A brand that sells pool care online wants a corded robotic pool cleaner for families with a private pool. It must drive over floor and walls by itself, scrub them, and filter leaves and fine dust out of the water. Owners lift it out by hand, full of water, and want to empty it from above without turning it over. It travels by parcel. Most returns in this trade come from cable faults and cracked housings, so the service desk must be able to fit a new cable with hand tools.

The brand already has the poolside supply: 30 V DC, 7 A lasting and 10 A for seconds, with a stop key. Its 18 m floating cable is 9 mm thick, has 0.42 ohm in all, and ends in a moulded, angled M12 power plug. The water is chlorinated or salted, up to 35 °C, in full sun.

The maker is a pool equipment firm with its own assembly hall and test tanks. Its suppliers cover sheet metal, castings, turned and milled parts, extrusions, plastics, rubber, electronics and motors.

| Subject | Target or limit |
|---|---|
| Volume | 20,000 a year |
| Direct cost | 210 euros, for a shop price near 800 |
| Pool | up to 12 × 6 m, 3 m deep, walls to the waterline |
| Crossing 12 m | 70 s at most |
| Size | 480 × 480 × 310 mm at most |
| Mass, dry, without cable | 10.5 kg at most |
| Weight in water | sinks by itself, under 1 kg |
| Rated power | 180 W |
| Water filtered | at least 14 m³/h, clean filter |
| Dirt | holds 70 µm dust; room for 2 litres |
| Lifting | 200 N on the handle |
| Protection | IP68 at 3 m |
| Safety | no child's finger reaches moving blades in use (ISO 13857) |
| Parcel | 0.8 m drop in its carton |

# The design

**Holding on to a wall**

The wall is the hardest case, so I start there. In water the robot should weigh little but still sink; I aim at 0.7 kg, or 7 N. Something must press it on the tiles, and the filter pump can do that if it draws in at the belly and throws the water out at the top. At 16 m³/h the jet gives about 5 N (1000 × 0.00444² / 0.0036 m²). The suction under a 58 × 176 mm inlet skirt gives about 15 N, with the water entering at 1.7 m/s. That makes 20 N, an estimate still to be tested.

With two driven wheels and two loose ones, only half of that press does any pulling, and the tyres need a friction of 7/10 = 0.7. Wet tiles won't promise that. Tracks use all of it and need 0.35, or 0.5 with 3 N of drag from the cable. So I take two TPU tracks, each 44 mm wide, with its own motor; a difference in speed steers.

The brushes come next. A separate 85 mm roller ahead of the tracks would bring the length from 411 to 496 mm, over the limit with one roller alone. I tuck the rollers between the track ends, with their axes 26 mm from the wheel axles, down and outward. A motor for the brushes would add a shaft, seals and a driver, all to be paid from the 210 euros. Instead each wheel carries a 70-tooth internal ring of module 1.5. A 16-tooth pinion drives the front wheel, and a 35-tooth pinion in every wheel takes off half a roller at twice the wheel's speed. The rear wheel is the same moulding and follows through the track's inner teeth.

The bought gearmotor gives 0.8 N m at 150 rpm. Through 70/16 that is 34 rpm and, after losses, about 3 N m at the wheel. I allow 0.4 N m for each half roller, so two of them take 1.6 N m at the wheel. Weight and cable drag, 10 N over both tracks, take another 0.3 N m at 60.5 mm radius. The total of 1.9 N m leaves a margin. The speed is 39 × 9.75 mm a turn, or 0.217 m/s, and 12 m takes 55 s.

At the 5 N m peak the ring's teeth carry 5/0.0525 = 95 N. On the acetal pinion, 13 mm wide, that is about 95/(13 × 1.5 × 0.3) = 16 MPa. The gearbox's shaft shouldn't take this load overhung, so an HDPE bush in the chassis wall carries the pinion's hub right beside the teeth. The same bush slips over the motor box's seal housing and lines the two up. The PP wheels turn on 42 mm acetal bushings screwed to the chassis.

I leave out a track tensioner for cost. The belt is moulded 0.6% short, which gives about 25 N in each run. Flanges on both sides of each wheel keep it on; the outer one is screwed on after the track.

**Where pump and filter can stand**

Emptying from above settles the layout. A filter under the pump couldn't be lifted out, so they stand one behind the other: motors and pump in front, baskets behind. Water rises through a throat, lifts a rubber flap, and passes a 150 µm basket and then a 60 µm one. A single 60 µm cloth would soon clog with leaves. The coarse basket holds about 2.7 litres (89 × 195 × 170 mm, less the throat). A clear cowl closes the hull round the baskets, so the pump draws through the cloth.

The pump motor is 57 mm across and 72 mm long. Stood wholly above the motor box, it would raise the outlet by 39 mm to 314 mm, over the limit. I sink its lower half into the box and put the upper half in a tower of the cover, where the pumped water cools it. The four-bladed impeller has a pitch of 48 mm. At 2,800 rpm and without slip it would move 29 m³/h through the annulus between 12 and 36 mm radius, so 14 m³/h needs just under half of that. The motor gives 0.3 N m × 293 rad/s = 88 W at the shaft. Its two 608 ball bearings see about 41 N of thrust when the pump makes its full 0.1 bar. Rings in the outlet and close ribs round the intake keep fingers from the blades.

**Keeping the water out**

Filling the motor box with resin would be the simplest seal. It takes about 0.9 litre, or 1.4 kg, which brings 9.3 kg to 10.7 kg, and a failed board would scrap the motors. I use a dry box of PBT-GF30, stiff and low in water uptake, with one O-ring under its cover and two lip seals on each 8 mm shaft. At 3 m the floor, taken as a 100 × 204 mm plate of 3.2 mm, sees about 18 MPa.

The cable's plug screws on a receptacle in the cover, so no loose wire enters the box. The jacket runs uncut through a toothed clamp, and its slots in the chassis are open at the top. For a new cable, service takes out the baskets, undoes six screws from below, lifts off the top, float, outlet lip and cowl, and then undoes the clamp and plug. The dry box stays shut.

At rated load the robot draws 5.9 A. The cable loses 2.5 V and leaves 27.5 V for 24 V motors. With every drive at its peak it draws 9.3 A, within the 10 A that the supply gives for seconds. Inside the box, looped leads let the cover stand 120 mm up while their plugs are joined.

**Pieces and their making**

At 20,000 a year nearly every shaped piece earns a mould. Most outer pieces are ASA for the sun. The lid is clear PC, because acrylic would crack sooner in a dropped parcel. Chassis, roller cores and pump duct are PP-GF30. O-rings, skirt and flaps are EPDM, the shafts' lip seals NBR, and the screws stainless. One mould serves all four wheels, and inlet and drain have the same flap. Closed-cell foam sits high round the cowl, and two stainless plates, 0.38 kg together, lie low over the hull's floor, so the robot rights itself.

The chassis first gets its ballast, drain flap, skirt and inlet seal. The motor block is closed and air-tested on the bench. It drops into the chassis, the drive bushes place it, and only then are its feet screwed down. Cable, cowl, outlet lip and float follow from above, then the rollers from below, and wheels, tracks and covers from the sides. The baskets and the finished top come last.

**Check against the brief**

- Volume: the processes suit it, as nearly all pieces are moulded, stamped, die-cut or bought; mould cavities and assembly time for 20,000 a year are still to be worked out.
- Cost: not costed; quotes must show the 210 euros. Brushes driven by the wheels, no tensioner, and shared wheel and flap tools serve it.
- Pool and walls: to be tested. The grip rests on the estimated 20 N.
- Crossing: met, 55 s at rated speed.
- Size: met, 411 × 426 × 275 mm over tracks, side covers and outlet hood.
- Mass: met, 9.3 kg.
- Weight in water: 0.7 kg estimated, to be tested.
- Power: not shown. 5.9 A × 30 V = 177 W leaves 3 W, on assumed efficiencies; if the motors measure worse, the pump's power must come down.
- Flow: to be tested. The forty ribs round the pump's intake take a quarter of the openings that twenty would leave between them.
- Dirt: room met, 2.7 litres. The cloth is 60 µm, but the fine basket's rim lies on the cowl without a seal, so holding 70 µm dust isn't shown: the rim needs a rubber seal, then a test.
- Handle: to be tested. Four screws share 200 N, 50 N each if evenly. Hung nose down, the pull also pries 15 mm above the ledge and adds up to 200 × 15/(4 × 8) = 94 N of tension each; the ledge must be worked out.
- IP68: to be tested.
- Water and sun: open. The latch spring's 304 steel must become 316, the PC lid needs a UV-stable grade, and the box's heat in 35 °C water must be calculated.
- Fingers: met; the outlet's slots are at most 5.2 mm wide and start 35 mm above the blades. With the lid open and the baskets out, the pump's intake can be reached and there is no lid switch, so the owner must press the stop key first. A child won't wait for that. Twenty ribs round the intake would leave gaps of 10 mm, so I put forty there, at most 3.9 mm apart. The slot between their tips and the motor's tower is 5.6 mm wide and lies 23 mm from the blades, where a child's finger calls for 20 mm.
- Cable change: possible with hand tools.
- Parcel drop: to be tested, once the carton's cushions are designed.

Four more weak spots stay open. At peak torque the track pulls 83 N, and its slack run goes loose; the 3.5 mm teeth must show that they don't jump, even once the TPU has relaxed, or a tensioner must come in. The cable turns through a 12 mm radius in its elbow, which is tight for a 9 mm jacket; four diameters, 36 mm, are usual, so the elbow must grow. The baskets' bars come close to yield if a cloth is fully blocked, and must become deeper. And the robot has no stop button of its own; the brand must say whether its stop key is enough.

design.py (build123d, millimetres) builds the pieces and their assembly, and ends with product, the parts list, where each made piece names the folder of its shop programs. Its other words: bodies: what moves as one, the first standing still; joins: how the copies of a body hold; joints: a tree, each at 0 in the pose drawn; stops: copies that meet at the end of a range; couples: gears, screws, belts and cables; rolls: how it runs on the floor; springs: their two ends; cables: drawn only; order: each copy with the way it comes from, and how far; show: about six seconds of the product at work; along: threaded on before the wire is fixed; limbs: a latch, tab or flap that bends as part of its piece; yearly: how many are made in a year; spec: the ratings, loads, sizes and flows of such a product; drives: what moves each axis. Part 1 of 3:

FILE: design.py
"""X runs from the tall front to the cable end, y across (left is -y), z up from the pool floor.
Body pieces are drawn about the middle of the robot's footprint, turning pieces about their own axis."""
import functools
import math

from build123d import *


SIDES = (-1, 1)
WALL = 3
DRAFT = math.tan(math.radians(0.6))  # on ribs, bosses, bores and hidden walls
FAR = 300  # beyond every piece

# Thread-forming screws: boss, pilot hole and clearance hole
BOSS, PILOT, CLEAR = 8.4, 3.3, 4.6  # for 4.2
SMALL_BOSS, SMALL_PILOT, SMALL_CLEAR = 6.4, 2.3, 3.3  # for 2.9
TINY_PILOT, TINY_CLEAR = 1.65, 2.5  # for 2.2

# Tracks
TRACK_PITCH, TRACK_TEETH, WHEEL_TEETH = 9.75, 96, 39  # on the stretched belt's neutral line; a rib on every second tooth
TRACK_Y, TRACK_WIDTH, BELT, TOOTH_HIGH = 179.5, 44, 2.6, 3.5
PITCH_R = WHEEL_TEETH * TRACK_PITCH / math.tau
TRACK_R = PITCH_R - BELT / 2  # inside of the belt
AXLE_X, AXLE_Z = (TRACK_TEETH - WHEEL_TEETH) * TRACK_PITCH / 4, 66.5
TRACK_STRETCH = 0.006  # the belt, of 90 Shore A, is moulded this much shorter than its way round the wheels: about 25 N in each run
FREE_PITCH = TRACK_PITCH * (1 - TRACK_STRETCH)
FREE_RUN = TRACK_TEETH * FREE_PITCH / 2 - math.pi * PITCH_R
FIRST_RIB = -2.2  # along the upper run from its front end
FLANGE_R, FLANGE_THICK = TRACK_R + 1.2, 2  # on both sides of each wheel
SIDE_Y = 138  # outer face of the chassis; wheels, bushings and pinions are drawn from it outward

# Ring gear in each wheel, with the motor's pinion and the brush's pinion
MODULE, RING_TEETH, DRIVE_TEETH, BRUSH_TEETH, BACKLASH = 1.5, 70, 16, 35, 0.3
GEAR_FROM, BRUSH_GEAR_TO = 1.8, 13
WEB_FROM, HUB_TO, WHEEL_TO, FLANGE_SCREW_R = 16, 58, 64, 44
DRIVE_OFFSET, DRIVE_ANGLE = MODULE * (RING_TEETH - DRIVE_TEETH) / 2, 55
DRIVE_X = -AXLE_X + DRIVE_OFFSET * math.cos(math.radians(DRIVE_ANGLE))
DRIVE_Z = AXLE_Z + DRIVE_OFFSET * math.sin(math.radians(DRIVE_ANGLE))
BRUSH_OFFSET, BRUSH_LEAN = MODULE * (RING_TEETH - BRUSH_TEETH) / 2, 21  # outward from straight down
BRUSH_X = AXLE_X + BRUSH_OFFSET * math.sin(math.radians(BRUSH_LEAN))
BRUSH_Z = AXLE_Z - BRUSH_OFFSET * math.cos(math.radians(BRUSH_LEAN))
BUSHING_D, POST_R, POST_SPREAD = 42, 12.5, 38
DISC_SEAT = 36

# Brush rollers
BRUSH_R, FINS, FIN_SLANT, RINGS, RING_WIDTH = 42.5, 10, 5, 3, 42.5  # the floor bends the fins by 0.5, so one of the staggered rows always wipes it
CORE_D, CORE_FROM, HEX, JOURNAL_D, BUSH_D = 44, 3, 14, 20, 25
CORE_LENGTH = RINGS * RING_WIDTH + 2

# Side covers
COVER_R, COVER_Y, COVER_RISE, PANEL_R = 57.6, 205.5, 7.5, 23.8
COVER_SCREWS = [(x, z) for x in (-42, 42) for z in (-11, 11)]  # behind the panel
COVER_SEAT_Y, HOOK_X, HOOK_Z = 150, 66, 15

# Skin: height at x = 0, fall to the rear, front, rear, half width, bow of the front
SKIN = [
    (78, 0, -190, 175.6, 186, 20),
    (102, 0, -184, 174.2, 185, 20),
    (124, 0, -178.5, 172.8, 184, 20),
    (139, 0, -173.5, 171, 183, 20),
    (149, 0, -170, 165.5, 177, 19),
    (165, 0.02, -164, 159, 169, 17),
    (185, 0.04, -157.5, 150.5, 162, 14),
    (205, 0.055, -152, 141, 152, 11),
    (222, 0.055, -148.3, 131.5, 139, 8.5),
    (236, 0.055, -145.5, 120.5, 122, 6),
    (244, 0.055, -144.8, 109, 100, 4),
    (248.5, 0.055, -144, 94, 60, 1.5),
    (250.5, 0.055, -142.5, 30, 15, 0.2),
]
LID_WALL = 2.6
# Seams in the side view: corner, slope ahead of it, slope behind it, radius
BAND_LOW = ((-113.6, 190.7), 2.2, 0.141, 62)
BAND_TOP = ((-102.8, 201.8), 2.2, 0.093, 45)
LIP_HIGH = 8
BAND_GATE = (112, 167.9)  # x, y of a flat for the mould's gate on the right side
LID_TAB, LIP_RIBS = (19, 159.4), (-70, -1, 89)  # x, y of the tab on each side of the lid; x of the ribs that centre it on the band
FENDER_Z, APRON_Z, APRON_Y = 140, 109, 93
CAP_Z, CAP_X = 235, -126.3
SCOOP_X, SCOOP_Y, SCOOP_R, BROW_Z = 124, 85, 45, 207  # finger room ahead of the handle, and the lid's lifting lip over it
FINGERS_Y, FINGERS_Z, WELL_X, WELL_LOW = 46, 164, (125, 160.5), 144  # the opening under the handle's bar and through the shell's ledge
HINGE_X, HINGE_Z, HINGE_Y, KNUCKLE_D, KNUCKLE_WIDE, TAIL_WIDE = -122.5, 255, 69, 7, 10, 12.5
HINGE_HALF = KNUCKLE_WIDE / 2 + 0.3 + TAIL_WIDE  # the cap's knuckle, with one of the lid's on each side
PIN_BORE, PIN_CLEAR = 2.96, 3.25  # for the 3 mm grooved pins
LID_OPEN, TAIL_TOP, TAIL_LOW = 110, -5.4, -9.8  # the lid's stop tails, from the hinge
HOOD_AT, HOOD_R, HOOD_PEAK, HOOD_SLOPE = (-80, 0, 228), 50.5, (-62, 0, 275), 31
LID_POSTS = [(x, s * 92) for x in (-68, 64) for s in SIDES]
HANDLE_X, HANDLE_Z, HANDLE_R, HANDLE_ARC = 166, 175, 600, 15
PANEL_LOW, PANEL_TOP, PANEL_Y = 158, 231, 80
PANEL_SCREWS = [(s * 55, z) for s in SIDES for z in (172, 210)]
SHELL_SCREWS = [(x, s * 151) for x in (-70, 0, 70) for s in SIDES]  # a driver reaches them between the wheels
BAND_SCREWS = [(x, s * y) for x, y in ((-72, 139), (84, 139), (124, 80)) for s in SIDES]
CAP_SCREWS = [(-133.5, s * HINGE_Y) for s in SIDES]
CAP_RIBS = (-36, -18, -6, 6, 18, 36)
NOSE_Y, NOSE_Z = 12, 246.5  # the two small noses on the cap's front
HANDLE_SCREWS = (-6.3, -5.2, 5.2, 6.3)  # degrees along the handle

# Latch
LATCH_X, LATCH_Z, LATCH_Y, LATCH_HUB_Y, LATCH_TURN = 113, 226, 32, 13, 7
LATCH_FACE = ((95, 244.5), (120, 232), (138, 205))
CATCH_X, CATCH_Z, UNDERCUT = 114, 186, math.tan(math.radians(8))  # a pull on the lid draws the hook further in
SPRING_Z, BAY_X, BAY_Z, ARM = 212, 100, 221, 3.2

# Chassis
FLOOR_Z, DECK_Z, DECK_LOW, TUB_X, ARCH_R, CHEEK_R = 15, 142, 138.6, 157, 46, 57
BASKET_X, INLET, THROAT_Z = 42, (30, 124), 61
SKIRT_SCREWS = [(BASKET_X + x, s * 80) for x in (-22, 22) for s in SIDES]
FLAP_SIZE, FLAP_THICK, FLAP_HOLES, FLAP_EDGE, STRIP_LONG = (56, 142), 1.5, (-50, 0, 50), 5, 124
BULKHEAD_X, BULKHEAD = 114, 2.6  # the suction room's rear wall
DRAIN_X = -36  # the drain flap's row of screws
BALLAST_X, BALLAST_Z, BALLAST_Y, BALLAST_SIZE = -65, 28, 76, (56, 168, 2.5)
RELIEF_X, RELIEF_Y, RELIEF_Z, RELIEF_TOP, RELIEF_D, CABLE_D = 177, -124, 108, 173, 20, 9
NECK, ELBOW_R, CABLE_END = 14, 12, 100  # the strain relief's square neck; the cable's bend in it; x from which the cable lies free
CLAMP_TEETH, CLAMP_BITE, CLAMP_Z = (126, 135, 144), 0.9, RELIEF_Z + NECK / 2 - 0.2
CLAMP_SCREWS = [(CLAMP_TEETH[1], RELIEF_Y + s * 7.8) for s in SIDES]

# Motor block
BOX_X, BOX_Y, BOX_FLOOR, BOX_TOP, BOX_WALL, BOX_R = (-136, -36), 102, 63, 132, 3.2, 3
CORD, GROOVE = 3.5, (4.7, 2.7)
BOX_SCREWS = [(x, s * y) for x in (BOX_X[0] - 11.5, BOX_X[1] + 11.5) for y in (30, 85) for s in SIDES] + [(-76, s * (BOX_Y + 11.5)) for s in SIDES]
BOX_FEET, FOOT_Z = [(x, s * 93) for x in (-70, -46) for s in SIDES], 48
SHAFT_D, SHAFT_FLAT, SEAL, DRIVE_SHAFT, DRIVE_SOCKET, DRIVE_HUB_D = 8, 3, (16, 7), 33, 13.5, 15
NOSE_D, DRIVE_BUSH_D, DRIVE_PIN = 22.6, 26.6, (3, 14)  # the seals' housing, the bush that slips over it, and the shaft's cross pin
GEARBOX_Y = BOX_Y - 0.45  # the gearbox's face
COVER_TOP = BOX_TOP + BOX_WALL
GEARBOX_D, GEARBOX_RISE, GEARBOX_PCD, GEARBOX_HOLES, GEARBOX_PAD = 37, 7, 31, (0, 60, 120, 180), 4
PUMP_X, PUMP_Z, PUMP_D, PUMP_LONG, PUMP_PCD = -68, 168, 57, 72, 38  # PUMP_Z: the motor's face
BOARD_X, BOARD_Z, BOARD_SIZE = -63.5, 75, (51, 190, 1.6)
PLUGS = {"supply": (-5, -86, 0), "lamp": (-20, -74, 90), "left": (-20, -44, 90), "right": (-20, 40, 90), "hall": (20, 38, 90), "pump": (0, 88, 0)}  # x, y, turn
VH_PITCH, VH_HIGH, XH_PITCH, XH_HIGH = 3.96, 16.5, 2.5, 9.8
BOARD_HOLES = [(x, y) for x in (-20.5, 20.5) for y in (-90, 0, 90)]
SOCKET_AT, SOCKET_D, SOCKET_FLAT, SOCKET_CORD = (-84, -74), 16, 6.8, 1.5  # M12 receptacle with an M16 x 1.5 mounting thread
PLUG_TURN, PLUG_RISE, PLUG_TAIL = -24, 32, 36  # the angled plug's tail: its direction, its height over the cover and its length
DUCT_D, DUCT_LOW, DUCT_TOP, DUCT_LEG_R, DUCT_FOOT_Z, VANE_Z = 72, 188, 248, 47, 149, 219
GUARD_RINGS = (17.5, 23.8, 30.1)
IMPELLER_Z, IMPELLER_BORE, BLADES, BLADE_ARC, BLADE_PITCH = 192, 15, 4, 70, 48
LAMP_AT, LAMP_Z, LAMP_BORE, LAMP_FLANGE, LAMP_EAR, LAMP_RING = (-52, -58), COVER_TOP + 9, 18, 4, 18.5, (22, 2)
CORE_WIRE, LAMP_WIRE = 2.6, 2
LAMP_BOARD, LAMP_WIRES = (36, 16, 1.6), [(-15, -3), (-15, 3)]
OUTLET_Z, OUTLET_R = 241, 51

# Filter
BASKET_FLAT, BASKET_WALL, BASKET_DRAFT = (78, 184), 2.2, math.tan(math.radians(1))
FINE = (11.8, 27, 200.8)  # corner radius at the floor, underside, top of the rim
COARSE = (6.3, 31, 203.5)
RIM_R, SEAT_R, WINDOWS, MESH = 21, 17.4, (44, 184), 0.5
BAR, BAR_PROUD, COLUMNS, ROWS = 4, 2.2, (6, 2), 3  # the bars between the windows bear the pump's 0.1 bar on a blinded cloth
EAR_X, EAR_WIDE, EAR_ARM, EAR_TOP = -7, 22, 10, 211.5  # the fine basket's ribbed finger tabs, from its middle
CHIMNEY_Z, GRIP_Z, SHOULDER_Z = 64, 194, 223
# Round the inlet, as (z, how far outside it): the tapered throat, and the funnels with which the baskets find it
THROAT = ((FLOOR_Z + WALL, 2.8), (THROAT_Z - 5, 2.4), (THROAT_Z, 0.9))
FINE_MOUTH, FINE_COLLAR = ((FINE[1], 6.2), (35, 2.95), (47, 2.8)), ((FINE[1] + 2, 7.7), (36, 4.95), (47, 4.8))
COARSE_MOUTH = ((COARSE[1], 9.6), (47.5, 5.6), (53, 2.75), (CHIMNEY_Z, 2.62))
COARSE_COLLAR = ((COARSE[1] + 2, 11.3), (48.5, 7.7), (54, 4.95), (CHIMNEY_Z, 4.8))

# Suction cowl and float
COWL_WALL, COWL_TOP, COWL_FRONT, COWL_R = 2.5, FINE[2] - 2.5, -112.5, 22.2
COWL_FOOT = DECK_Z + COWL_WALL
FLOAT_TOP, FLOAT_END = 216, 100


UP, DOWN = (0, 0, 1), (0, 0, -1)


def polar(r, angle):
    return r * math.cos(math.radians(angle)), r * math.sin(math.radians(angle))


def taper(at, way, length, d, draft=DRAFT):
    """A round boss or core pin that is d across at its root and thinner toward its tip."""
    plane = Plane(at, z_dir=way)
    return Solid.make_cone(d / 2, d / 2 - draft * length, length, plane) if draft else Solid.make_cylinder(d / 2, length, plane)


def pin(at, way, length, d):
    return taper(at, way, length, d, 0)


def pilot(at, way, length, d):
    """A cored hole for a thread-forming screw: d where the thread grips."""
    return taper(at, way, length, d + 12 * DRAFT)


def block(x, y, z):
    return Solid.make_box(x[1] - x[0], y[1] - y[0], z[1] - z[0], Plane((x[0], y[0], z[0])))


def slab(at, size, radius, high, draft=DRAFT, way=UP):
    """A rounded block, of that size at its root, which tapers toward its tip."""
    root, less = Plane(at, x_dir=(1, 0, 0), z_dir=way), draft * high
    with BuildPart() as part:
        for plane, inset in ((root, 0), (root.offset(high), less)):
            with BuildSketch(plane):
                if radius:
                    RectangleRounded(size[0] - 2 * inset, size[1] - 2 * inset, radius - inset)
                else:
                    Rectangle(size[0] - 2 * inset, size[1] - 2 * inset)
        loft(ruled=True)
    return part.part


def across(points, y=(-FAR, FAR)):
    """An outline in the side view, (x, z) or (x, z, corner radius), drawn out across the robot."""
    with BuildPart() as part:
        with BuildSketch(Plane.XZ.offset(-y[1])) as outline:
            Polygon(*[p[:2] for p in points], align=None)
            for p in points:
                if len(p) > 2:
                    fillet(outline.vertices().sort_by_distance((p[0], p[1], 0))[0], p[2])
        extrude(amount=y[1] - y[0], dir=(0, -1, 0))
    return part.part


def along(points, x=(-FAR, FAR)):
    """An outline in the end view, (y, z), drawn out along the robot."""
    with BuildPart() as part:
        with BuildSketch(Plane.YZ.offset(x[0])):
            Polygon(*points, align=None)
        extrude(amount=x[1] - x[0], dir=(1, 0, 0))
    return part.part


def turned(points, at=(0, 0, 0)):
    """An outline (r, z) revolved about the upright through at."""
    with BuildPart() as part:
        with BuildSketch(Plane.XZ):
            Polygon(*points, align=None)
        revolve(axis=Axis.Z)
    return part.part.translate(at)


def stacked(*levels):
    """A ruled solid through (z, outline) levels, which gives teeth, ribs and keys their draft."""
    return Solid.make_loft([Pos(0, 0, z) * outline for z, outline in levels], ruled=True)


def outline(points):
    return Wire.make_polygon([(x, y, 0) for x, y in points])


def spun(solid, count, first=0, at=(0, 0, 0)):
    """Copies evenly spaced round the upright through at."""
    return [solid.rotate(Axis.Z, first + 360 * k / count).translate(at) for k in range(count)]


# ---------------------------------------------------------------- the skin

def skin_rows(count=26):
    """SKIN at even steps, on curves that never overshoot it."""
    steps = [math.hypot(b[0] - a[0], b[4] - a[4]) for a, b in zip(SKIN, SKIN[1:])]
    rates = [[(v - u) / h for u, v in zip(a, b)] for a, b, h in zip(SKIN, SKIN[1:], steps)]
    slopes = [rates[0], *([2 * p * q / (p + q) if p * q > 0 else 0 for p, q in zip(a, b)] for a, b in zip(rates, rates[1:])), rates[-1]]
    rows = []
    for i in range(count):
        s, k = i * sum(steps) / (count - 1), 0
        while k < len(steps) - 1 and s > steps[k]:
            s, k = s - steps[k], k + 1
        t, h = s / steps[k], steps[k]
        rows.append([(1 + 2 * t) * (1 - t) ** 2 * a + t * (1 - t) ** 2 * h * p + t * t * (3 - 2 * t) * b + t * t * (t - 1) * h * q
                     for a, b, p, q in zip(SKIN[k], SKIN[k + 1], slopes[k], slopes[k + 1])])
    return rows


def plan(z, fall, front, rear, half, bow):
    """One level of the skin: bowed front, sides and rear, blended at the corners."""
    nose, tail = Vector(front + bow, 0.99 * half), Vector(rear - 0.06 * half, 0.97 * half)
    ahead = Vector((2 * front - 0.86 * nose.X) / 1.14, 0)
    behind = Vector((2 * rear - 0.62 * tail.X) / 1.38, 0)
    waist = Vector((nose.X + tail.X) / 2, 1.015 * half)
    a, b, c, d = nose + (ahead - nose) * 0.14, nose + (waist - nose) * 0.14, tail + (waist - tail) * 0.26, tail + (behind - tail) * 0.38
    flip = lambda p: Vector(p.X, -p.Y)
    spans = [(flip(a), ahead, a), (a, nose, b), (b, waist, c), (c, tail, d), (d, behind, flip(d))]
    spans += [tuple(flip(p) for p in span[::-1]) for span in spans[3:0:-1]]
    return Wire([Edge.make_bezier(*[(p.X, p.Y, z - fall * p.X) for p in span]) for span in spans])


@functools.cache
def skin(inset=0):
    """The body as one solid, or what lies a wall's thickness inside it."""
    rows, levels = skin_rows(), []
    for k, (z, fall, front, rear, half, bow) in enumerate(rows):
        a, b = rows[max(k - 1, 0)], rows[min(k + 1, len(rows) - 1)]
        lean = math.atan2(a[4] - b[4], b[0] - a[0])
        drop = inset * math.sin(lean)
        ends = [math.atan2(abs(b[i] - a[i]), b[0] - b[1] * b[i] - a[0] + a[1] * a[i]) for i in (2, 3)]
        nose, tail = [(inset - drop * math.sin(t)) / math.cos(t) for t in ends]
        levels.append(plan(z - (drop if k else inset), fall, front + nose, rear - tail, half - inset * math.cos(lean), bow))
    return Solid.make_loft(levels)


def scoop(inset=0, low=130, lean=0.02):
    """The finger room, or what lies inset beyond it; its wall leans forward as it rises, and stands at SCOOP_X at the handle's top."""
    grow = inset - lean * (HANDLE_Z - low)
    return slab((SCOOP_X + 50, 0, low), (100 + 2 * grow, 2 * (SCOOP_Y + grow)), SCOOP_R + grow, 240 - low, -lean)


@functools.cache
def body(inset=0):
    return skin(inset).cut(scoop(inset))


def seam_z(seam, x, lift=0):
    (x0, z0), _, behind, _ = seam
    return z0 + lift - behind * (x - x0)


def below(seam, lift=0):
    """All that lies under a seam, which is moved square to itself by lift."""
    (x, z), ahead, behind, radius = seam
    steep, flat = lift * math.hypot(1, ahead), lift * math.hypot(1, behind)
    run = (steep - flat) / (ahead - behind)
    x, z = x + run, z + flat - behind * run
    return across([(-FAR, 0), (FAR, 0), (FAR, z - behind * (FAR - x)), (x, z, radius - lift), (x - (FAR - z) / ahead, FAR), (-FAR, FAR)])


def above(z):
    return block((-FAR, FAR), (-FAR, FAR), (z, 2 * FAR))


def under(z):
    return block((-FAR, FAR), (-FAR, FAR), (-FAR, z))


def wheel_arch(lift=0):
    """The room under the shell's lower edge: an arch over the tracks, and an apron at the rear."""
    top = FENDER_Z + lift
    arch = across([(-FAR, 0), (FAR, 0), (FAR, APRON_Z), (185, APRON_Z), (151, top, 55), (-160, top, 75), (-184, APRON_Z + 4), (-FAR, APRON_Z + 4)])
    apron = along([(-APRON_Y, APRON_Z + lift), (APRON_Y, APRON_Z + lift), (APRON_Y + 60, APRON_Z + 40), (-APRON_Y - 60, APRON_Z + 40)], (140, FAR + 1))
    return arch.cut(apron)


def hatch(half, front, rear):
    """The opening through which the baskets come out."""
    corners = [(front, half - 36), (front + 36, half), (rear - 24, half), (rear, half - 24)]
    level = lambda grow: outline([(x + math.copysign(grow, x), y + grow) for x, y in corners] + [(x + math.copysign(grow, x), -y - grow) for x, y in corners[::-1]])
    return stacked((140, level(-1)), (250, level(1)))


def handle_screws():
    middle = HANDLE_X - 7 - HANDLE_R
    return [(middle + x, y) for x, y in (polar(HANDLE_R - 0.8, a) for a in HANDLE_SCREWS)]


def ledge_seat(x):
    """Top of a screw pad on the shell's sloping ledge."""
    return round(seam_z(BAND_LOW, x) + 1, 1)


def panel_seat(z):
    """Inner face of the pads for the front panel's screws."""
    return round(-155 + (z - 172) * 0.27, 1)


def shell_hatch():
    return hatch(132, -127, 118)


def shell_boss_cores():
    """Hollow the tall bosses from above."""
    return [taper((x, y, seam_z(BAND_LOW, x) + 2), DOWN, seam_z(BAND_LOW, x) - COWL_FOOT - 11, 4.8) for x, y in SHELL_SCREWS]


def cap_screw_pockets():
    return [slab((x + 1, y, CAP_Z - 45), (14, 11.2), 0, 45 - WALL) for x, y in CAP_SCREWS]


def finger_well(grow=0):
    """Through the ledge, ahead of the handle and under its bar; with grow, the collar that stiffens it."""
    return slab((sum(WELL_X) / 2, 0, WELL_LOW), (WELL_X[1] - WELL_X[0] + 2 * grow, 2 * (FINGERS_Y + grow)), 6 + grow, 15, -DRAFT if grow else DRAFT)


def make_shell():
    with BuildPart() as shell:
        add(skin())
        add(below(BAND_LOW).cut(above(CAP_Z)), mode=Mode.INTERSECT)
        add(skin(WALL) & below(BAND_LOW, -WALL).cut(above(CAP_Z - WALL)), mode=Mode.SUBTRACT)
        add(wheel_arch(), mode=Mode.SUBTRACT)
        # Ledge for band, hinge cap and handle, with its pads and the bosses that stand on the chassis
        add(shell_hatch(), mode=Mode.SUBTRACT)
        add(finger_well(2.2) & below(BAND_LOW, -1) & block((0, WELL_X[1] - 7), (-FAR, FAR), (0, FAR)))
        add(finger_well(), mode=Mode.SUBTRACT)
        for x, y in SHELL_SCREWS:
            top = seam_z(BAND_LOW, x) - 1.5
            add(taper((x, y, top), DOWN, top - COWL_FOOT, BOSS + 0.4))
            add(pilot((x, y, COWL_FOOT), UP, 13, PILOT), mode=Mode.SUBTRACT)
        add(shell_boss_cores(), mode=Mode.SUBTRACT)
        for x, y in BAND_SCREWS + handle_screws():
            add([pin((x, y, ledge_seat(x)), DOWN, 2, 6.6), pin((x, y, ledge_seat(x) - 1.8), DOWN, 3, 9)])
            add(pin((x, y, ledge_seat(x) + 1), DOWN, 7, CLEAR), mode=Mode.SUBTRACT)
        for x, y in CAP_SCREWS:
            add(slab((x - 2.5, y, CAP_Z - 18), (16, 16), 0, 18).cut(below(BAND_LOW, -WALL / 2)))
            add([slab((x - 6.5, y + k * 6.4, CAP_Z - 1), (24, 2.7), 0, 17, way=DOWN) & skin(WALL / 2) & below(BAND_LOW, -1) for k in SIDES])
            add(pin((x, y, CAP_Z + 1), DOWN, 5, CLEAR), mode=Mode.SUBTRACT)
        add(cap_screw_pockets(), mode=Mode.SUBTRACT)
        for y, z in PANEL_SCREWS:
            x = panel_seat(z)
            add(across([(x - 12, z - 5), (x, z - 5), (x, z + 4), (x + 0.2, z + 17), (x - 12, z + 17)]) & slab((x, y, z + 17), (40, 10.4), 0, 23, way=DOWN) & skin(1.5))
            add(pin((x + 1, y, z), (-1, 0, 0), 20, TINY_CLEAR), mode=Mode.SUBTRACT)
            add(pin((x - 1.6, y, z), (-1, 0, 0), 20, SMALL_BOSS + 0.6), mode=Mode.SUBTRACT)
    return shell.part


def edge_tab(seam, at, wide, high):
    x, y = at
    corners = ((-wide / 2, -1), (wide / 2, -1), (wide / 2, high), (-wide / 2, high))
    return across([(x + dx, seam_z(seam, x + dx, lift)) for dx, lift in corners], sorted((y, y - math.copysign(2.4, y))))


def band_room():
    return (body(WALL - 0.2) & below(BAND_TOP, -WALL)).fuse(body(2 * WALL - 0.2) & below(BAND_TOP, LIP_HIGH - 2.5))


def band_hatch():
    return hatch(124, -118, CATCH_X - 1)


def make_band():
    with BuildPart() as band:
        add(body() & below(BAND_TOP))
        add(body(WALL + 0.2) & below(BAND_TOP, LIP_HIGH))  # the lip inside the lid, and the deck round the baskets
        add([body(WALL - 0.15) & across([(x + dx, seam_z(BAND_TOP, x, lift)) for dx, lift in ((-0.8, -1), (0.8, -1), (0.6, LIP_HIGH - 0.5), (-0.6, LIP_HIGH - 0.5))]) for x in LIP_RIBS])
        add(band_room(), mode=Mode.SUBTRACT)
        add(edge_tab(BAND_LOW, BAND_GATE, 9, 2))
        # The latch's catch, and three ramps that lead its hook down to it
        deck = seam_z(BAND_TOP, CATCH_X, LIP_HIGH)
        add(across([(CATCH_X - 1, CATCH_Z - UNDERCUT), (CATCH_X + 5, CATCH_Z + 5 * UNDERCUT), (CATCH_X + 5, deck - 1.5), (CATCH_X - 1, deck - 1.5)], (-LATCH_HUB_Y - 3, LATCH_HUB_Y + 3)))
        ramp = across([(CATCH_X - 1, deck - 1), (CATCH_X + 6, deck - 1), (CATCH_X + 5.3, deck + 6), (CATCH_X + 4, deck + 6)])
        add([ramp & slab((CATCH_X, y, deck - 1), (20, 2.2), 0, 8) for y in (-9, 0, 9)])
        add(below(BAND_LOW, 0.1), mode=Mode.SUBTRACT)
        add(above(CAP_Z - 0.2), mode=Mode.SUBTRACT)
        add(band_hatch(), mode=Mode.SUBTRACT)
        for x, y in BAND_SCREWS:
            top, foot = seam_z(BAND_TOP, x, LIP_HIGH - 1.3), ledge_seat(x)
            add(taper((x, y, top), DOWN, top - foot, BOSS + 0.2))
            add(pilot((x, y, foot), UP, top - foot - 1.5, PILOT), mode=Mode.SUBTRACT)
    return band.part


def knuckle(y, reach, wide):
    """A hinge eye about the lid's axis, on an arm that reaches forward (-) or back (+)."""
    r = KNUCKLE_D / 2
    with BuildPart() as eye:
        with BuildSketch(Plane.XZ.offset(-y)):
            with Locations((HINGE_X, HINGE_Z)):
                Circle(r)
            Polygon((HINGE_X, HINGE_Z - r), (HINGE_X + reach, HINGE_Z - r), (HINGE_X + reach, HINGE_Z - 1.5), (HINGE_X, HINGE_Z + r - 0.5), align=None)
        extrude(amount=wide / 2, both=True)
    return eye.part


def cap_region():
    ends = [below(BAND_TOP, -0.3) & block((-FAR, 0), sorted((s * (HINGE_Y + STOP_HALF + 1), s * FAR)), (CAP_Z, FAR)) for s in SIDES]
    return block((-FAR, CAP_X), (-FAR, FAR), (CAP_Z, FAR)).fuse(*ends)


def at_hinge(points, y):
    """An outline (x, z) about the lid's axis, between two y."""
    return across([(HINGE_X + x, HINGE_Z + z) for x, z in points], y)


def open_tail(x):
    """Where the point x of a tail's underside lies when the lid is open."""
    cos, sin = polar(1, LID_OPEN)
    return x * cos - TAIL_LOW * sin, x * sin + TAIL_LOW * cos


STOP, STOP_HALF = [open_tail(-13.4), open_tail(-20)], HINGE_HALF + 3.3


def make_hinge_cap():
    (x0, z0), (x1, z1) = STOP
    foot = CAP_Z - HINGE_Z
    with BuildPart() as cap:
        add(skin() & cap_region())
        add(skin(LID_WALL), mode=Mode.SUBTRACT)
        for x, y in CAP_SCREWS:
            add(knuckle(y, -9, KNUCKLE_WIDE))
            # Four fins carry the bar that stops the lid's tails, and lead its load to the screw
            wide = (y - STOP_HALF, y + STOP_HALF)
            fin = at_hinge([(-5, foot), (x1, foot), (x0 + 11, z0 - 3), (x0 + 11, z0 - 1), (x0, z0), (-5, z0)], wide).fuse(block((-160, CAP_X), wide, (CAP_Z, HINGE_Z)) & skin(LID_WALL / 2))
            fin += at_hinge([(-5, z0 - 1), (3.7, z0 - 1), (3.6, -0.05), (-1, -0.05), (-5, -3)], (y - 6, y + 6))
            add([fin & slab((HINGE_X, y + k * out, HINGE_Z), (80, 2.8), 0, 21, way=DOWN) for k in SIDES for out in (3.5, STOP_HALF - 1.5)])
            add(at_hinge([(x0, z0), (x1, z1), (x1 + 2.8, z1), (x1 + 3, z0 - 3.4), (x0 + 11, z0 - 3.4), (x0 + 11, z0 - 0.6)], (y - STOP_HALF + 1, y + STOP_HALF - 1)))
            add(taper((x, y, 253), DOWN, 253 - CAP_Z, BOSS + 0.2))
            add(pilot((x, y, CAP_Z), UP, 16.5, PILOT), mode=Mode.SUBTRACT)
        add([slab((-144, y, 258), (20, 2.6), 0, 258 - CAP_Z, way=DOWN) & skin(LID_WALL / 2) for y in CAP_RIBS])  # they stand on the shell
        nose = across([(-147.2, NOSE_Z), (-142, NOSE_Z), (-142, 256.5), (-146.6, 256, 3)]).cut(skin(LID_WALL / 2))
        add([nose & slab((-144, s * NOSE_Y, NOSE_Z), (20, 2.4), 0, 11) for s in SIDES])
        for s in SIDES:
            add(pin((HINGE_X, s * (HINGE_Y - 6), HINGE_Z), (0, s, 0), 12, PIN_BORE), mode=Mode.SUBTRACT)
    return cap.part


def behind_mouth():
    """All that lies under the sloping mouth of the pump's outlet."""
    x, _, z = HOOD_PEAK
    dx, dz = polar(100, HOOD_SLOPE)
    return across([(x - dx, z - dz), (x + dx, z - dz), (x + dx, z + dz)])


def hood(inset=0):
    ball = Solid.make_sphere(HOOD_R - inset, Plane(HOOD_AT, x_dir=(0, 0, -1), z_dir=(0, 1, 0)))
    return ball & block((-101, 0), (-FAR, FAR), (246, FAR))


def latch_window():
    return slab((LATCH_FACE[0][0] + 30, 0, 198), (60, 2 * LATCH_Y + 0.8), 0, 52, -0.012)


def lid_scoop():
    """The finger room in the lid: the skin comes down over it to BROW_Z, as a lip by which the hand that presses the latch lifts the lid."""
    return scoop(0, 165, -DRAFT) & skin(LID_WALL).fuse(under(BROW_Z))


def make_lid():
    with BuildPart() as lid:
        add(skin())
        add(hood() & behind_mouth())
        add(skin(LID_WALL).cut(scoop(LID_WALL - 0.2, 165, DRAFT)), mode=Mode.SUBTRACT)
        add(lid_scoop(), mode=Mode.SUBTRACT)
        add(hood(LID_WALL), mode=Mode.SUBTRACT)
        add([edge_tab(BAND_TOP, (LID_TAB[0], s * LID_TAB[1]), 16, 3) for s in SIDES])
        add(below(BAND_TOP, 0.2), mode=Mode.SUBTRACT)
        add(block((-FAR, HINGE_X), (-FAR, FAR), (0, FAR)), mode=Mode.SUBTRACT)
        add(latch_window(), mode=Mode.SUBTRACT)
        for x, y in LID_POSTS:
            add(taper((x, y, 250), DOWN, 250 - SHOULDER_Z, SMALL_BOSS + 0.4) & skin(LID_WALL / 2))
            add(pilot((x, y, SHOULDER_Z), UP, 16.5 - 0.055 * x, SMALL_PILOT), mode=Mode.SUBTRACT)
        gap = HINGE_HALF - TAIL_WIDE
        tail = [(-3.4, -0.4), (-3.6, TAIL_TOP), (-15.7, TAIL_TOP), (-15.6, TAIL_LOW), (-1.5, TAIL_LOW), (0.8, TAIL_LOW + 2.5), (1.2, -0.4)]
        # Three gussets lead each tail's load over the stop bar and far into the lid
        gusset = [(-1, 0), (-1, TAIL_LOW + 1), (-11, TAIL_LOW + 1), (-11, TAIL_LOW), (-3, -12.6), (4, -12.2), (12, -8.8), (27, -9.1), (60, -11.5), (110, -10), (110, 0)]
        for s in SIDES:
            add(slab((HINGE_X - 1, s * HINGE_Y, 240), (14.4, 2 * gap), 3.5, 20, 0), mode=Mode.SUBTRACT)
            for k in SIDES:
                y = s * HINGE_Y + k * (gap + TAIL_WIDE / 2)
                add([knuckle(y, 7, TAIL_WIDE), at_hinge(tail, (y - TAIL_WIDE / 2, y + TAIL_WIDE / 2))])
                ribs = at_hinge(gusset, (y - TAIL_WIDE, y + TAIL_WIDE)) & skin(LID_WALL / 2)
                add([ribs & slab((HINGE_X, y + n * (TAIL_WIDE / 2 - 1.3), HINGE_Z + 1), (FAR, 2.4), 0, 15, way=DOWN) for n in (-1, 0, 1)])
            add(slab((HINGE_X + 7.8, s * HINGE_Y, HINGE_Z), (2.4, 2 * HINGE_HALF - 1), 0, 8.6, way=DOWN) & skin(LID_WALL / 2))
            add(pin((HINGE_X, s * (HINGE_Y - HINGE_HALF), HINGE_Z), (0, s, 0), 50, PIN_CLEAR), mode=Mode.SUBTRACT)
    return lid.part


def front_outline(grow=0):
    """The front panel as seen from ahead."""
    with BuildPart() as part:
        with BuildSketch(Plane.YZ.offset(-200)) as face:
            Polygon((-PANEL_Y - 12, PANEL_LOW), (PANEL_Y + 12, PANEL_LOW), (PANEL_Y, PANEL_TOP), (-PANEL_Y, PANEL_TOP), align=None)
            fillet(face.vertices(), 16)
            if grow:
                offset(amount=grow)
        extrude(amount=70)
    return part.part


def make_front_panel():
    with BuildPart() as panel:
        add(skin(-1.9) & front_outline())
        for z in (199, 209):  # two ridges across it
            add(skin(-2.9) & along([(-46, z - 1), (46, z - 1), (46, z + 1), (-46, z + 1)], (-200, -130)))
        add(skin(-0.1), mode=Mode.SUBTRACT)
        for y, z in PANEL_SCREWS:
            x = panel_seat(z) - 1.6
            add(taper((x, y, z), (-1, 0, 0), 12, SMALL_BOSS, -1.5 * DRAFT) & skin(-1))
            add(pilot((x, y, z), (-1, 0, 0), 5.5, TINY_PILOT), mode=Mode.SUBTRACT)
    return panel.part


def handle_bar(inset=0):
    """The handle's section, swept along its arc."""
    middle, arc = HANDLE_X - 7 - HANDLE_R, HANDLE_ARC - math.degrees(2 * inset / HANDLE_R)
    with BuildPart() as bar:
        with BuildSketch(Plane.XZ) as section:
            Polygon((HANDLE_R - 6.4 + inset, 145 - inset), (HANDLE_R + 7.3 - inset, 145 - inset), (HANDLE_R + 6.3 - inset, HANDLE_Z - 2 - inset), (HANDLE_R - 5.9 + inset, HANDLE_Z - inset), align=None)
            top = section.vertices().sort_by(Axis.Y)[-2:].sort_by(Axis.X)
            fillet(top[1], 8.5 - inset)
            fillet(top[0], 3 - inset)
        revolve(axis=Axis.Z, revolution_arc=arc + 2)
    ends = HANDLE_R * math.sin(math.radians(HANDLE_ARC / 2)) - inset
    return bar.part.rotate(Axis.Z, -arc / 2 - 1).translate((middle, 0, 0)) & along([(-ends, 140), (ends, 140), (ends - 4, 180), (4 - ends, 180)])


def finger_arch():
    """The opening in the handle's front wall, through which four fingers hook under its bar."""
    with BuildPart() as arch:
        with BuildSketch(Plane.YZ.offset(HANDLE_X - 20)) as face:
            Polygon((-FINGERS_Y - 0.5, 140), (FINGERS_Y + 0.5, 140), (FINGERS_Y, FINGERS_Z), (-FINGERS_Y, FINGERS_Z), align=None)
            fillet(face.vertices().group_by(Axis.Y)[-1], 5)
        extrude(amount=12)
    return arch.part


def make_handle():
    with BuildPart() as handle:
        add(handle_bar())
        add(handle_bar(2.5), mode=Mode.SUBTRACT)
        add(below(BAND_LOW, 0.1), mode=Mode.SUBTRACT)
        add(finger_arch(), mode=Mode.SUBTRACT)
        add([slab((HANDLE_X - 7, 9 * k, HANDLE_Z), (20, 1.9), 0, HANDLE_Z - FINGERS_Z - 0.5, way=DOWN) & handle_bar(1.2) for k in range(-4, 5)])  # the fingers bear on these ribs
        for x, y in handle_screws():
            add(taper((x, y, HANDLE_Z), DOWN, HANDLE_Z - ledge_seat(x), BOSS + 0.5) & handle_bar(1.2))
            add([pilot((x, y, ledge_seat(x)), UP, 17, PILOT), pin((x, y, ledge_seat(x)), DOWN, 3, 7)], mode=Mode.SUBTRACT)
    return handle.part


# ---------------------------------------------------------------- running gear

def arc_or_line(a, b, c):
    a, b, c = Vector(*a), Vector(*b), Vector(*c)
    return Edge.make_line(a, c) if (b - a).cross(c - a).length < 1e-3 else Edge.make_three_point_arc(a, b, c)


def gear(teeth, root, tip, play, less=0):
    """Involute teeth of 20 degrees, the first along +x; less is taken off all round."""
    pitch = MODULE * teeth / 2
    base = pitch * math.cos(math.radians(20))
    involute = lambda r: math.tan(a := math.acos(min(base / r, 1))) - a
    half = lambda r: math.degrees((MODULE * math.pi / 4 - play / 2 - 1.2 * less) / pitch + involute(pitch) - involute(r))
    root, tip, step, edges = root - less, tip - less, 360 / teeth, []
    foot = base if base > root + 0.8 else root
    for k in range(teeth):
        at = lambda r, way: polar(r, k * step + way * half(r))
        edges += [arc_or_line(at(foot, way), at((foot + tip) / 2, way), at(tip, way)) for way in SIDES]
        edges += [Edge.make_line(at(root, way), at(foot, way)) for way in SIDES if foot > root]
        edges += [Edge.make_line(at(tip, -1), at(tip, 1)), Edge.make_line(at(root, 1), polar(root, (k + 1) * step - half(root)))]
    return Wire(edges)


def pinion_teeth(teeth, to):
    pitch = MODULE * teeth / 2
    return stacked(*[(z, gear(teeth, pitch - 1.25 * MODULE, pitch + MODULE, BACKLASH / 2, DRAFT * (z - GEAR_FROM))) for z in (GEAR_FROM, to)])


def ring_gap():
    """The room inside the wheel's ring gear; its tips are shortened to clear the small pinion."""
    pitch = MODULE * RING_TEETH / 2
    return stacked(*[(z, gear(RING_TEETH, pitch - 0.8 * MODULE, pitch + 1.25 * MODULE + 0.15, -BACKLASH / 2 - 0.2, DRAFT * (z - GEAR_FROM))) for z in (GEAR_FROM - 1, WEB_FROM)])


def fluted(radius, mouth, floor):
    """The wheel's rim, with a groove for each tooth of the track; the first lies along +x."""
    step, edges = 360 / WHEEL_TEETH, []
    for k in range(WHEEL_TEETH):
        at = lambda r, across_mm: polar(r, k * step + across_mm / TRACK_PITCH * step)
        low = radius - TOOTH_HIGH - 0.3
        corners = [at(radius, -mouth / 2), at(low, -floor / 2), at(low, floor / 2), at(radius, mouth / 2)]
        edges += [Edge.make_line(a, b) for a, b in zip(corners, corners[1:])]
        edges.append(arc_or_line(corners[3], at(radius, TRACK_PITCH / 2), at(radius, TRACK_PITCH - mouth / 2)))
    return Wire(edges)


def wheel_bore():
    return taper((0, 0, WEB_FROM), UP, HUB_TO - WEB_FROM, BUSHING_D + 0.4)


WHEEL_R = TRACK_R + DRAFT * TRACK_WIDTH / 2
WHEEL_INSIDE = WHEEL_R - TOOTH_HIGH - 2
FLANGE_SCREWS = [polar(FLANGE_SCREW_R, 120 * k) for k in range(3)]


def wheel_boss_cores():
    return [taper((x, y, WEB_FROM), UP, WHEEL_TO - WEB_FROM - 12, 4.4) for x, y in FLANGE_SCREWS]


def make_wheel():
    web_to, rim = WEB_FROM + WALL, WHEEL_R
    less, hub_r = DRAFT * (WHEEL_TO - web_to), BUSHING_D / 2 + 2
    with BuildPart() as wheel:
        add(stacked((web_to, fluted(rim, 5.4, 3.8)), (WHEEL_TO, fluted(rim - less, 5.4 + 1.6 * less, 3.8 + 1.6 * less))))
        add(taper((0, 0, WHEEL_TO), DOWN, WHEEL_TO - web_to, 2 * WHEEL_INSIDE), mode=Mode.SUBTRACT)
        add([pin((0, 0, WEB_FROM), UP, WALL, 2 * FLANGE_R), taper((0, 0, WEB_FROM), DOWN, WEB_FROM - GEAR_FROM, 114.6),
             taper((0, 0, web_to), UP, HUB_TO - web_to, BUSHING_D + 6.4), *spun(slab(((hub_r + WHEEL_INSIDE + 0.5) / 2, 0, web_to), (WHEEL_INSIDE + 0.5 - hub_r, 2.2), 0, 32), 6),
             *[taper((x, y, web_to), UP, WHEEL_TO - web_to, SMALL_BOSS + 1.2) for x, y in FLANGE_SCREWS]])
        add([ring_gap(), wheel_bore(), *spun(pin((39, 0, WEB_FROM), UP, WALL, 16), 6, 30)], mode=Mode.SUBTRACT)
        add(wheel_boss_cores() + [pilot((x, y, WHEEL_TO), DOWN, 10, SMALL_PILOT) for x, y in FLANGE_SCREWS], mode=Mode.SUBTRACT)
        add(turned([(0, WEB_FROM), (BUSHING_D / 2 + 0.9, WEB_FROM), (BUSHING_D / 2, WEB_FROM + 0.9), (0, WEB_FROM + 0.9)]), mode=Mode.SUBTRACT)
    return wheel.part


def make_wheel_flange():
    """Screwed on after the track, which it keeps from running off; its spigot stiffens it."""
    r, top = WHEEL_INSIDE - 0.65, WHEEL_TO + FLANGE_THICK
    with BuildPart() as flange:
        add(turned([(FLANGE_SCREW_R - 4.5, WHEEL_TO), (r - 2, WHEEL_TO), (r - 1.9, WHEEL_TO - 8), (r - 0.7, WHEEL_TO - 8), (r - 0.1, WHEEL_TO - 7), (r, WHEEL_TO),
                    (FLANGE_R - 1, WHEEL_TO), (FLANGE_R, WHEEL_TO + 0.5), (FLANGE_R, top), (FLANGE_SCREW_R - 4.5, top)]))
        add([pin((x, y, WHEEL_TO), UP, FLANGE_THICK, SMALL_CLEAR) for x, y in FLANGE_SCREWS], mode=Mode.SUBTRACT)
    return flange.part


def on_track(s, out):
    """The point s along the belt's neutral line from the front end of its upper run, and out above its inside."""
    laps, s = divmod(s, FREE_RUN + math.pi * PITCH_R)
    way, turn = (-1) ** int(laps), max(s - FREE_RUN, 0) / PITCH_R
    return way * (min(s, FREE_RUN) - FREE_RUN / 2 + (TRACK_R + out) * math.sin(turn)), way * (TRACK_R + out) * math.cos(turn)


def track_face(count, level, high, root, tip):
    """One face of the belt, at level, with count ribs or teeth."""
    step, edges = FREE_PITCH * TRACK_TEETH / count, []
    for k in range(count):
        s = FIRST_RIB + k * step
        corners = [on_track(s - root / 2, level), on_track(s - tip / 2, level + high), on_track(s + tip / 2, level + high), on_track(s + root / 2, level)]
        edges += [Edge.make_line(a, b) for a, b in zip(corners, corners[1:])]
        edges.append(arc_or_line(corners[3], on_track(s + step / 2, level), on_track(s + step - root / 2, level)))
    return Wire(edges)


def make_track():
    """At its free length, so it lies 1.4 into each wheel: that is its stretch."""
    edge, rib = TRACK_WIDTH / 2, AXLE_Z - TRACK_R - BELT
    less = DRAFT * edge
    ribs = lambda less, blunt=0: track_face(TRACK_TEETH // 2, BELT - less, rib - blunt, 7.4 - less, 3.4 - less + blunt / 2)
    teeth = lambda less: track_face(TRACK_TEETH, less, -TOOTH_HIGH, 4.8 - 1.6 * less, 3 - 1.6 * less)
    with BuildPart() as track:
        add(stacked((-edge, ribs(less, 1.6)), (2.5 - edge, ribs(0.9 * less)), (0, ribs(0)), (edge - 2.5, ribs(0.9 * less)), (edge, ribs(less, 1.6))))
        add(stacked((-edge, teeth(less)), (0, teeth(0)), (edge, teeth(less))), mode=Mode.SUBTRACT)
    return track.part


POSTS = [polar(POST_R, s * POST_SPREAD) for s in SIDES]  # in the bushing's frame, whose +x points away from the brush
POST_HIGH = BRUSH_GEAR_TO + 0.4


def make_wheel_bushing():
    floor_to, end = WEB_FROM - 0.2, HUB_TO + 0.3
    with BuildPart() as bushing:
        add(taper((0, 0, POST_HIGH), DOWN, POST_HIGH, 50))
        add([taper((0, 0, 0), UP, POST_HIGH, 45), taper((-BRUSH_OFFSET, 0, 0), UP, POST_HIGH, 59)], mode=Mode.SUBTRACT)
        add([pin((0, 0, POST_HIGH), UP, floor_to - POST_HIGH, 50), taper((0, 0, floor_to), UP, end - floor_to, BUSHING_D)])
        add(taper((0, 0, end), DOWN, end - floor_to, BUSHING_D - 5.2), mode=Mode.SUBTRACT)
        add([taper((0, 0, floor_to), UP, DISC_SEAT - floor_to, BOSS + 0.3), *[taper((x, y, POST_HIGH), DOWN, 7, BOSS + 4.4) for x, y in POSTS]])
        add([pilot((0, 0, DISC_SEAT), DOWN, DISC_SEAT - floor_to, PILOT), block((15, 25), (-3.2, 3.2), (end - 3, end))], mode=Mode.SUBTRACT)
        for x, y in POSTS:
            add([taper((x, y, POST_HIGH - 7), UP, 7, BOSS + 0.5), pin((x, y, POST_HIGH), UP, 3, CLEAR)], mode=Mode.SUBTRACT)
    return bushing.part


def make_wheel_disc():
    face = HUB_TO + 0.3
    with BuildPart() as disc:
        add(turned([(CLEAR / 2, DISC_SEAT), (7.8, DISC_SEAT), (8.2, face), (16, face), (16, face - 2.6), (17.6, face - 2.6), (18.1, face - 2), (18.1, face),
                    (26, face), (26, face + 2.5), (5.9, face + 2.5), (5.5, DISC_SEAT + 2.5), (CLEAR / 2, DISC_SEAT + 2.5)]))
        add(block((17, 20.2), (-3, 3), (face - 2.6, face)))
    return disc.part


def flat_shaft(z, length, more=0):
    """The pump motor's shaft where it has its flat."""
    return pin((0, 0, z), UP, length, SHAFT_D + more).cut(block((SHAFT_FLAT + more / 2, 9), (-9, 9), (z, z + length)))


def flat_socket(z, length, more):
    """The bore for that flat: drafted from its mouth at z, and straight for the last 4 mm, which centre it."""
    def level(more):
        r, x = (SHAFT_D + more) / 2, SHAFT_FLAT + more / 2
        y = math.sqrt(r * r - x * x)
        return Wire([Edge.make_three_point_arc((x, y), (-r, 0), (x, -y)), Edge.make_line((x, -y), (x, y))])
    return stacked((z, level(more + 2.4 * DRAFT * (length - 4))), (z + length - 4, level(more)), (z + length, level(more)))


SHAFT_END = GEARBOX_Y + DRIVE_SHAFT - SIDE_Y  # in the pinion's frame


PIN_Z = SHAFT_END - DRIVE_SOCKET + 2.5  # the cross pin, in the pinion's frame


def make_drive_pinion():
    """The slot in its hub takes the shaft's cross pin, at 12 MPa under the peak torque; a screw in the shaft's end keeps it on."""
    foot, web, to = SHAFT_END - DRIVE_SOCKET, SHAFT_END + 2.5, WEB_FROM - 1.2
    with BuildPart() as pinion:
        add([pinion_teeth(DRIVE_TEETH, to), taper((0, 0, GEAR_FROM), DOWN, GEAR_FROM - foot, DRIVE_HUB_D + 0.1)])
        add([taper((0, 0, SHAFT_END), DOWN, DRIVE_SOCKET, SHAFT_D + 0.04, -DRAFT), pin((0, 0, SHAFT_END), UP, 2.5, 3.3), taper((0, 0, GEAR_FROM + 2.5), DOWN, GEAR_FROM + 2.5 - web, 8.9, 0.02),
             taper((0, 0, to), DOWN, to - GEAR_FROM - 2.5, 15.2, 0.02), taper((0, 0, foot), UP, 0.6, SHAFT_D + 1.2, 1)], mode=Mode.SUBTRACT)
        add(slab((0, 0, foot), (20, DRIVE_PIN[0] + 0.12), 0, PIN_Z + 2 - foot), mode=Mode.SUBTRACT)
    return pinion.part


BUSH_END, BUSH_KEY = GEARBOX_Y + GEARBOX_PAD + 9.5 - SIDE_Y, (3, 1.1)


def make_drive_bush():
    """Carries the drive pinion next to its teeth; its bell slips over the seals' housing, and so lines the motor block up with the chassis."""
    r, bore, bell = DRIVE_BUSH_D / 2, DRIVE_HUB_D / 2 + 0.11, NOSE_D / 2 - 0.04
    with BuildPart() as bush:
        add(turned([(bell + 0.6, BUSH_END), (r - 0.4, BUSH_END), (r - 0.1, -8), (r + 0.45, -4.5), (r + 0.45, -3.3), (r, -3.3), (r, 0), (r + 1.7, 0), (r + 1.7, 1.3), (bore + 0.5, 1.3), (bore, 0.8),
                    (bore + 0.1, -8), (bore + 1.9, -8), (bore + 2, -1.4), (bell - 0.22, -1.4), (bell, BUSH_END + 1)]))
        add(block((r - 1, r + BUSH_KEY[1]), (-BUSH_KEY[0] / 2, BUSH_KEY[0] / 2), (-2.8, 0)))
    return bush.part


def hexagon(flats):
    return outline([polar(flats / math.sqrt(3), 60 * k) for k in range(6)])


def brush_pinion_room():
    return turned([(0, -37.5), (4, -37.5), (4.4, -7), (7.2, -7), (7.4, GEAR_FROM + 2.5), (21.6, GEAR_FROM + 2.5), (21.8, BRUSH_GEAR_TO), (0, BRUSH_GEAR_TO)])

def make_brush_pinion():
    with BuildPart() as pinion:
        add([pinion_teeth(BRUSH_TEETH, BRUSH_GEAR_TO), taper((0, 0, GEAR_FROM), DOWN, GEAR_FROM + 9.5, JOURNAL_D + 0.1),
             stacked((-40, hexagon(HEX - 2)), (-39, hexagon(HEX - 59 * DRAFT)), (-9.5, hexagon(HEX)))])
        add(brush_pinion_room(), mode=Mode.SUBTRACT)
    return pinion.part


def make_brush_bush():
    """Its bead snaps in behind the chassis' cheek."""
    r, bore = BUSH_D / 2, JOURNAL_D / 2
    with BuildPart() as bush:
        add(turned([(bore + 0.1, -9), (r - 0.6, -9), (r + 0.45, -4.2), (r + 0.45, -3), (r, -3), (r, 0), (r + 2.5, 0), (r + 2.5, 1.3), (bore + 0.7, 1.3), (bore + 0.21, 0.8)]))
    return bush.part


def make_roller_core():
    """Drawn about its middle; the hexagon socket is at +z, the bore for the centre pin at -z."""
    half, hub = CORE_LENGTH / 2, CORE_LENGTH / 2 - 4.5
    with BuildPart() as core:
        for way in (UP, DOWN):
            add([taper((0, 0, 0), way, half, CORE_D), *spun(slab((CORE_D / 2 - 0.4, 0, 0), (3.2, 4.4), 0, half, way=way), 4)])
        add([taper((0, 0, s * half), (0, 0, -s), half - 1.3, CORE_D - 4.7) for s in SIDES], mode=Mode.SUBTRACT)
        add([taper((0, 0, 0), UP, hub, 20.4), taper((0, 0, 0), DOWN, half, 14.2)])
        add([*spun(slab((14.6, 0, 0), (12.4, 2.4), 0, hub), 3, 30), *spun(slab((13, 0, 0), (15.6, 2.4), 0, half, way=DOWN), 3, 30)])
        add(stacked((1.3, hexagon(HEX + 0.12 - 2 * DRAFT * (hub - 1.3))), (hub, hexagon(HEX + 0.12))), mode=Mode.SUBTRACT)
        add(turned([(0, -half), (4.8, -half), (4.3, 0.5 - half), (4.12, 17.5 - half), (3.6, 17.5 - half), (3.1, -1.3), (0, -1.3)]), mode=Mode.SUBTRACT)
    return core.part


def ring_vent():
    """The small hole between two fins."""
    return pin((-CORE_D / 2 + 2, 0, 0), (-1, 0, 0), BRUSH_R, 3)


def make_brush_ring():
    half, bore = RING_WIDTH / 2, CORE_D - 1.1
    corners = lambda long, thick: outline([(-long / 2, -thick / 2), (long / 2, -thick / 2), (long / 2, thick / 2), (-long / 2, thick / 2)])
    fin = stacked((bore / 2 + 1, corners(RING_WIDTH - 1.5, 2.4)), (BRUSH_R - 0.1, corners(RING_WIDTH - 7, 1.3))).rotate(Axis.Z, FIN_SLANT).rotate(Axis.Y, 90)
    with BuildPart() as ring:
        add([taper((0, 0, 0), way, half, bore + 5.8) for way in (UP, DOWN)] + spun(fin, FINS, 18))
        for s in SIDES:
            add([taper((0, 0, s * half), (0, 0, -s), half, bore + 2 * DRAFT * half),
                 *spun(slab((CORE_D / 2 - 0.4, 0, s * half), (3, 4.6), 0, half, way=(0, 0, -s)), 4)], mode=Mode.SUBTRACT)
        add(ring_vent(), mode=Mode.SUBTRACT)
    return ring.part


def stadium(section):
    """A section (r, z), given as a face in the plane XZ, carried round both axles."""
    end = Solid.revolve(section, 180, Axis.Z).rotate(Axis.Z, -90).translate((AXLE_X, 0, 0))
    run = Solid.extrude(section.rotate(Axis.Z, 90).translate((-AXLE_X, 0, 0)), (2 * AXLE_X, 0, 0))
    return spun(end, 2) + spun(run, 2)


RECESS = COVER_RISE - 2.2


def cover_wells(grow=0):
    deep = COVER_Y + RECESS - COVER_SEAT_Y
    return [taper((x, y, RECESS), DOWN, deep - (2.5 if grow == 0 else 0), 11.2 + grow) for x, y in COVER_SCREWS]


def make_side_cover():
    with BuildPart() as cover:
        with BuildSketch(Plane.XZ, mode=Mode.PRIVATE) as section:
            with BuildLine():
                Polyline((PANEL_R + 3.5, COVER_RISE), (PANEL_R + 1.4, COVER_RISE), (PANEL_R + 0.7, RECESS), (0, RECESS), (0, RECESS - 2.4), (PANEL_R + 2.2, RECESS - 2.4), (PANEL_R + 4, COVER_RISE - 2.5))
                ThreePointArc((PANEL_R + 4, COVER_RISE - 2.5), (44, COVER_RISE - 4.2), (COVER_R - 3.5, -0.6))
                Polyline((COVER_R - 3.5, -0.6), (COVER_R, -0.6), (COVER_R, 0.6), (COVER_R - 0.5, 1.1))
                ThreePointArc((COVER_R - 0.5, 1.1), (45, COVER_RISE - 1.8), (PANEL_R + 3.5, COVER_RISE))
            make_face()
        add(stadium((Plane.XZ * section.sketch_local).face()))
        # Screw wells, track guides and seats for the panel's hooks
        add(cover_wells(4.4) + [slab((0, s * (TRACK_R - TOOTH_HIGH - 1.9), 1), (190, 2.2), 0, 33, way=DOWN) for s in SIDES])
        add([slab((a * HOOK_X, b * (HOOK_Z + 2), RECESS - 1), (11, 2.1), 0, RECESS + 2.5, way=DOWN) for a in SIDES for b in SIDES])
        add(cover_wells() + [pin((x, y, 0), DOWN, 60, CLEAR) for x, y in COVER_SCREWS], mode=Mode.SUBTRACT)
        add([slab((a * HOOK_X, b * (HOOK_Z - 0.8), RECESS), (11, 3.5), 0, 3, 0, DOWN) for a in SIDES for b in SIDES], mode=Mode.SUBTRACT)
        add([pin((s * AXLE_X, 0, RECESS), DOWN, 3, 4.2) for s in SIDES], mode=Mode.SUBTRACT)
    return cover.part


def make_side_panel():
    with BuildPart() as panel:
        with BuildSketch(Plane.XY.offset(RECESS)):
            SlotCenterToCenter(2 * AXLE_X + 1, 2 * PANEL_R)
        extrude(amount=2.2)
        chamfer(panel.edges().group_by(Axis.Z)[-1], 0.4)
        # Two pegs, and four hooks whose ramps let go when a blade prises the panel off
        y = HOOK_Z + 0.8
        for a in SIDES:
            for b in SIDES:
                add(along([(b * y, RECESS), (b * y, -3.6), (b * (y + 0.85), -4.1), (b * (y + 0.85), -4.5), (b * (y - 0.5), -6.6), (b * (y - 1.3), -6.6), (b * (y - 1.5), RECESS)], (a * HOOK_X - 5, a * HOOK_X + 5)))
            add(pin((a * AXLE_X, 0, RECESS), DOWN, 2.8, 4))
    return panel.part


# ---------------------------------------------------------------- chassis

def hub(x, z, side, angle=0, y=SIDE_Y):
    """A place on an axis across the robot: its z points outward, its x at angle in the side view."""
    dx, dz = polar(1, angle)
    return Location(Plane((x, side * y, z), x_dir=(dx, 0, dz), z_dir=(0, side, 0)))


def bushing_place(end, side):
    return hub(end * AXLE_X, AXLE_Z, side, 90 + end * BRUSH_LEAN)


def tub_wall_x(z, inset=0):
    return TUB_X - inset - DRAFT * (DECK_LOW - z)


def tub(inset, top):
    """The hull in the side view, arched over both rollers and drawn out across."""
    r, floor = ARCH_R + inset, FLOOR_Z + inset
    on_arch = lambda angle: (BRUSH_X + polar(r, angle)[0], BRUSH_Z + polar(r, angle)[1])
    foot = on_arch(177)
    with BuildPart() as part:
        with BuildSketch(Plane.XZ):
            with BuildLine():
                Polyline((0, floor), (foot[0] - (foot[1] - floor) * math.tan(math.radians(3)), floor), foot)
                ThreePointArc(foot, on_arch(135), on_arch(90))
                Polyline(on_arch(90), (tub_wall_x(BRUSH_Z + r, inset), BRUSH_Z + r), (tub_wall_x(top, inset), top), (0, top))
                mirror(about=Plane.YZ)
            make_face()
        extrude(amount=SIDE_Y, both=True)
    return part.part


def tub_room():
    top, low = SIDE_Y - 2.6, SIDE_Y - 2.6 - DRAFT * 130
    return tub(WALL, DECK_Z + 1) & along([(-low, DECK_Z - 129), (low, DECK_Z - 129), (top, DECK_Z + 1), (-top, DECK_Z + 1)])


def cheek_zone(side):
    """All that lies outboard of a cheek's inner face."""
    return along([(side * (SIDE_Y - 2.3), 5), (side * FAR, 5), (side * FAR, 145), (side * (SIDE_Y - 2.3 - DRAFT * 140), 145)])


def chassis_wells():
    """The inlet throat, and the wells for the motor block's screws."""
    throat = slab((BASKET_X, 0, FLOOR_Z), (INLET[0] + 1, INLET[1] + 1), 6.5, THROAT_Z - FLOOR_Z, 0.016)
    return [throat] + [taper((x, y, FLOOR_Z), UP, FOOT_Z - FLOOR_Z - WALL, 10.6) for x, y in BOX_FEET]
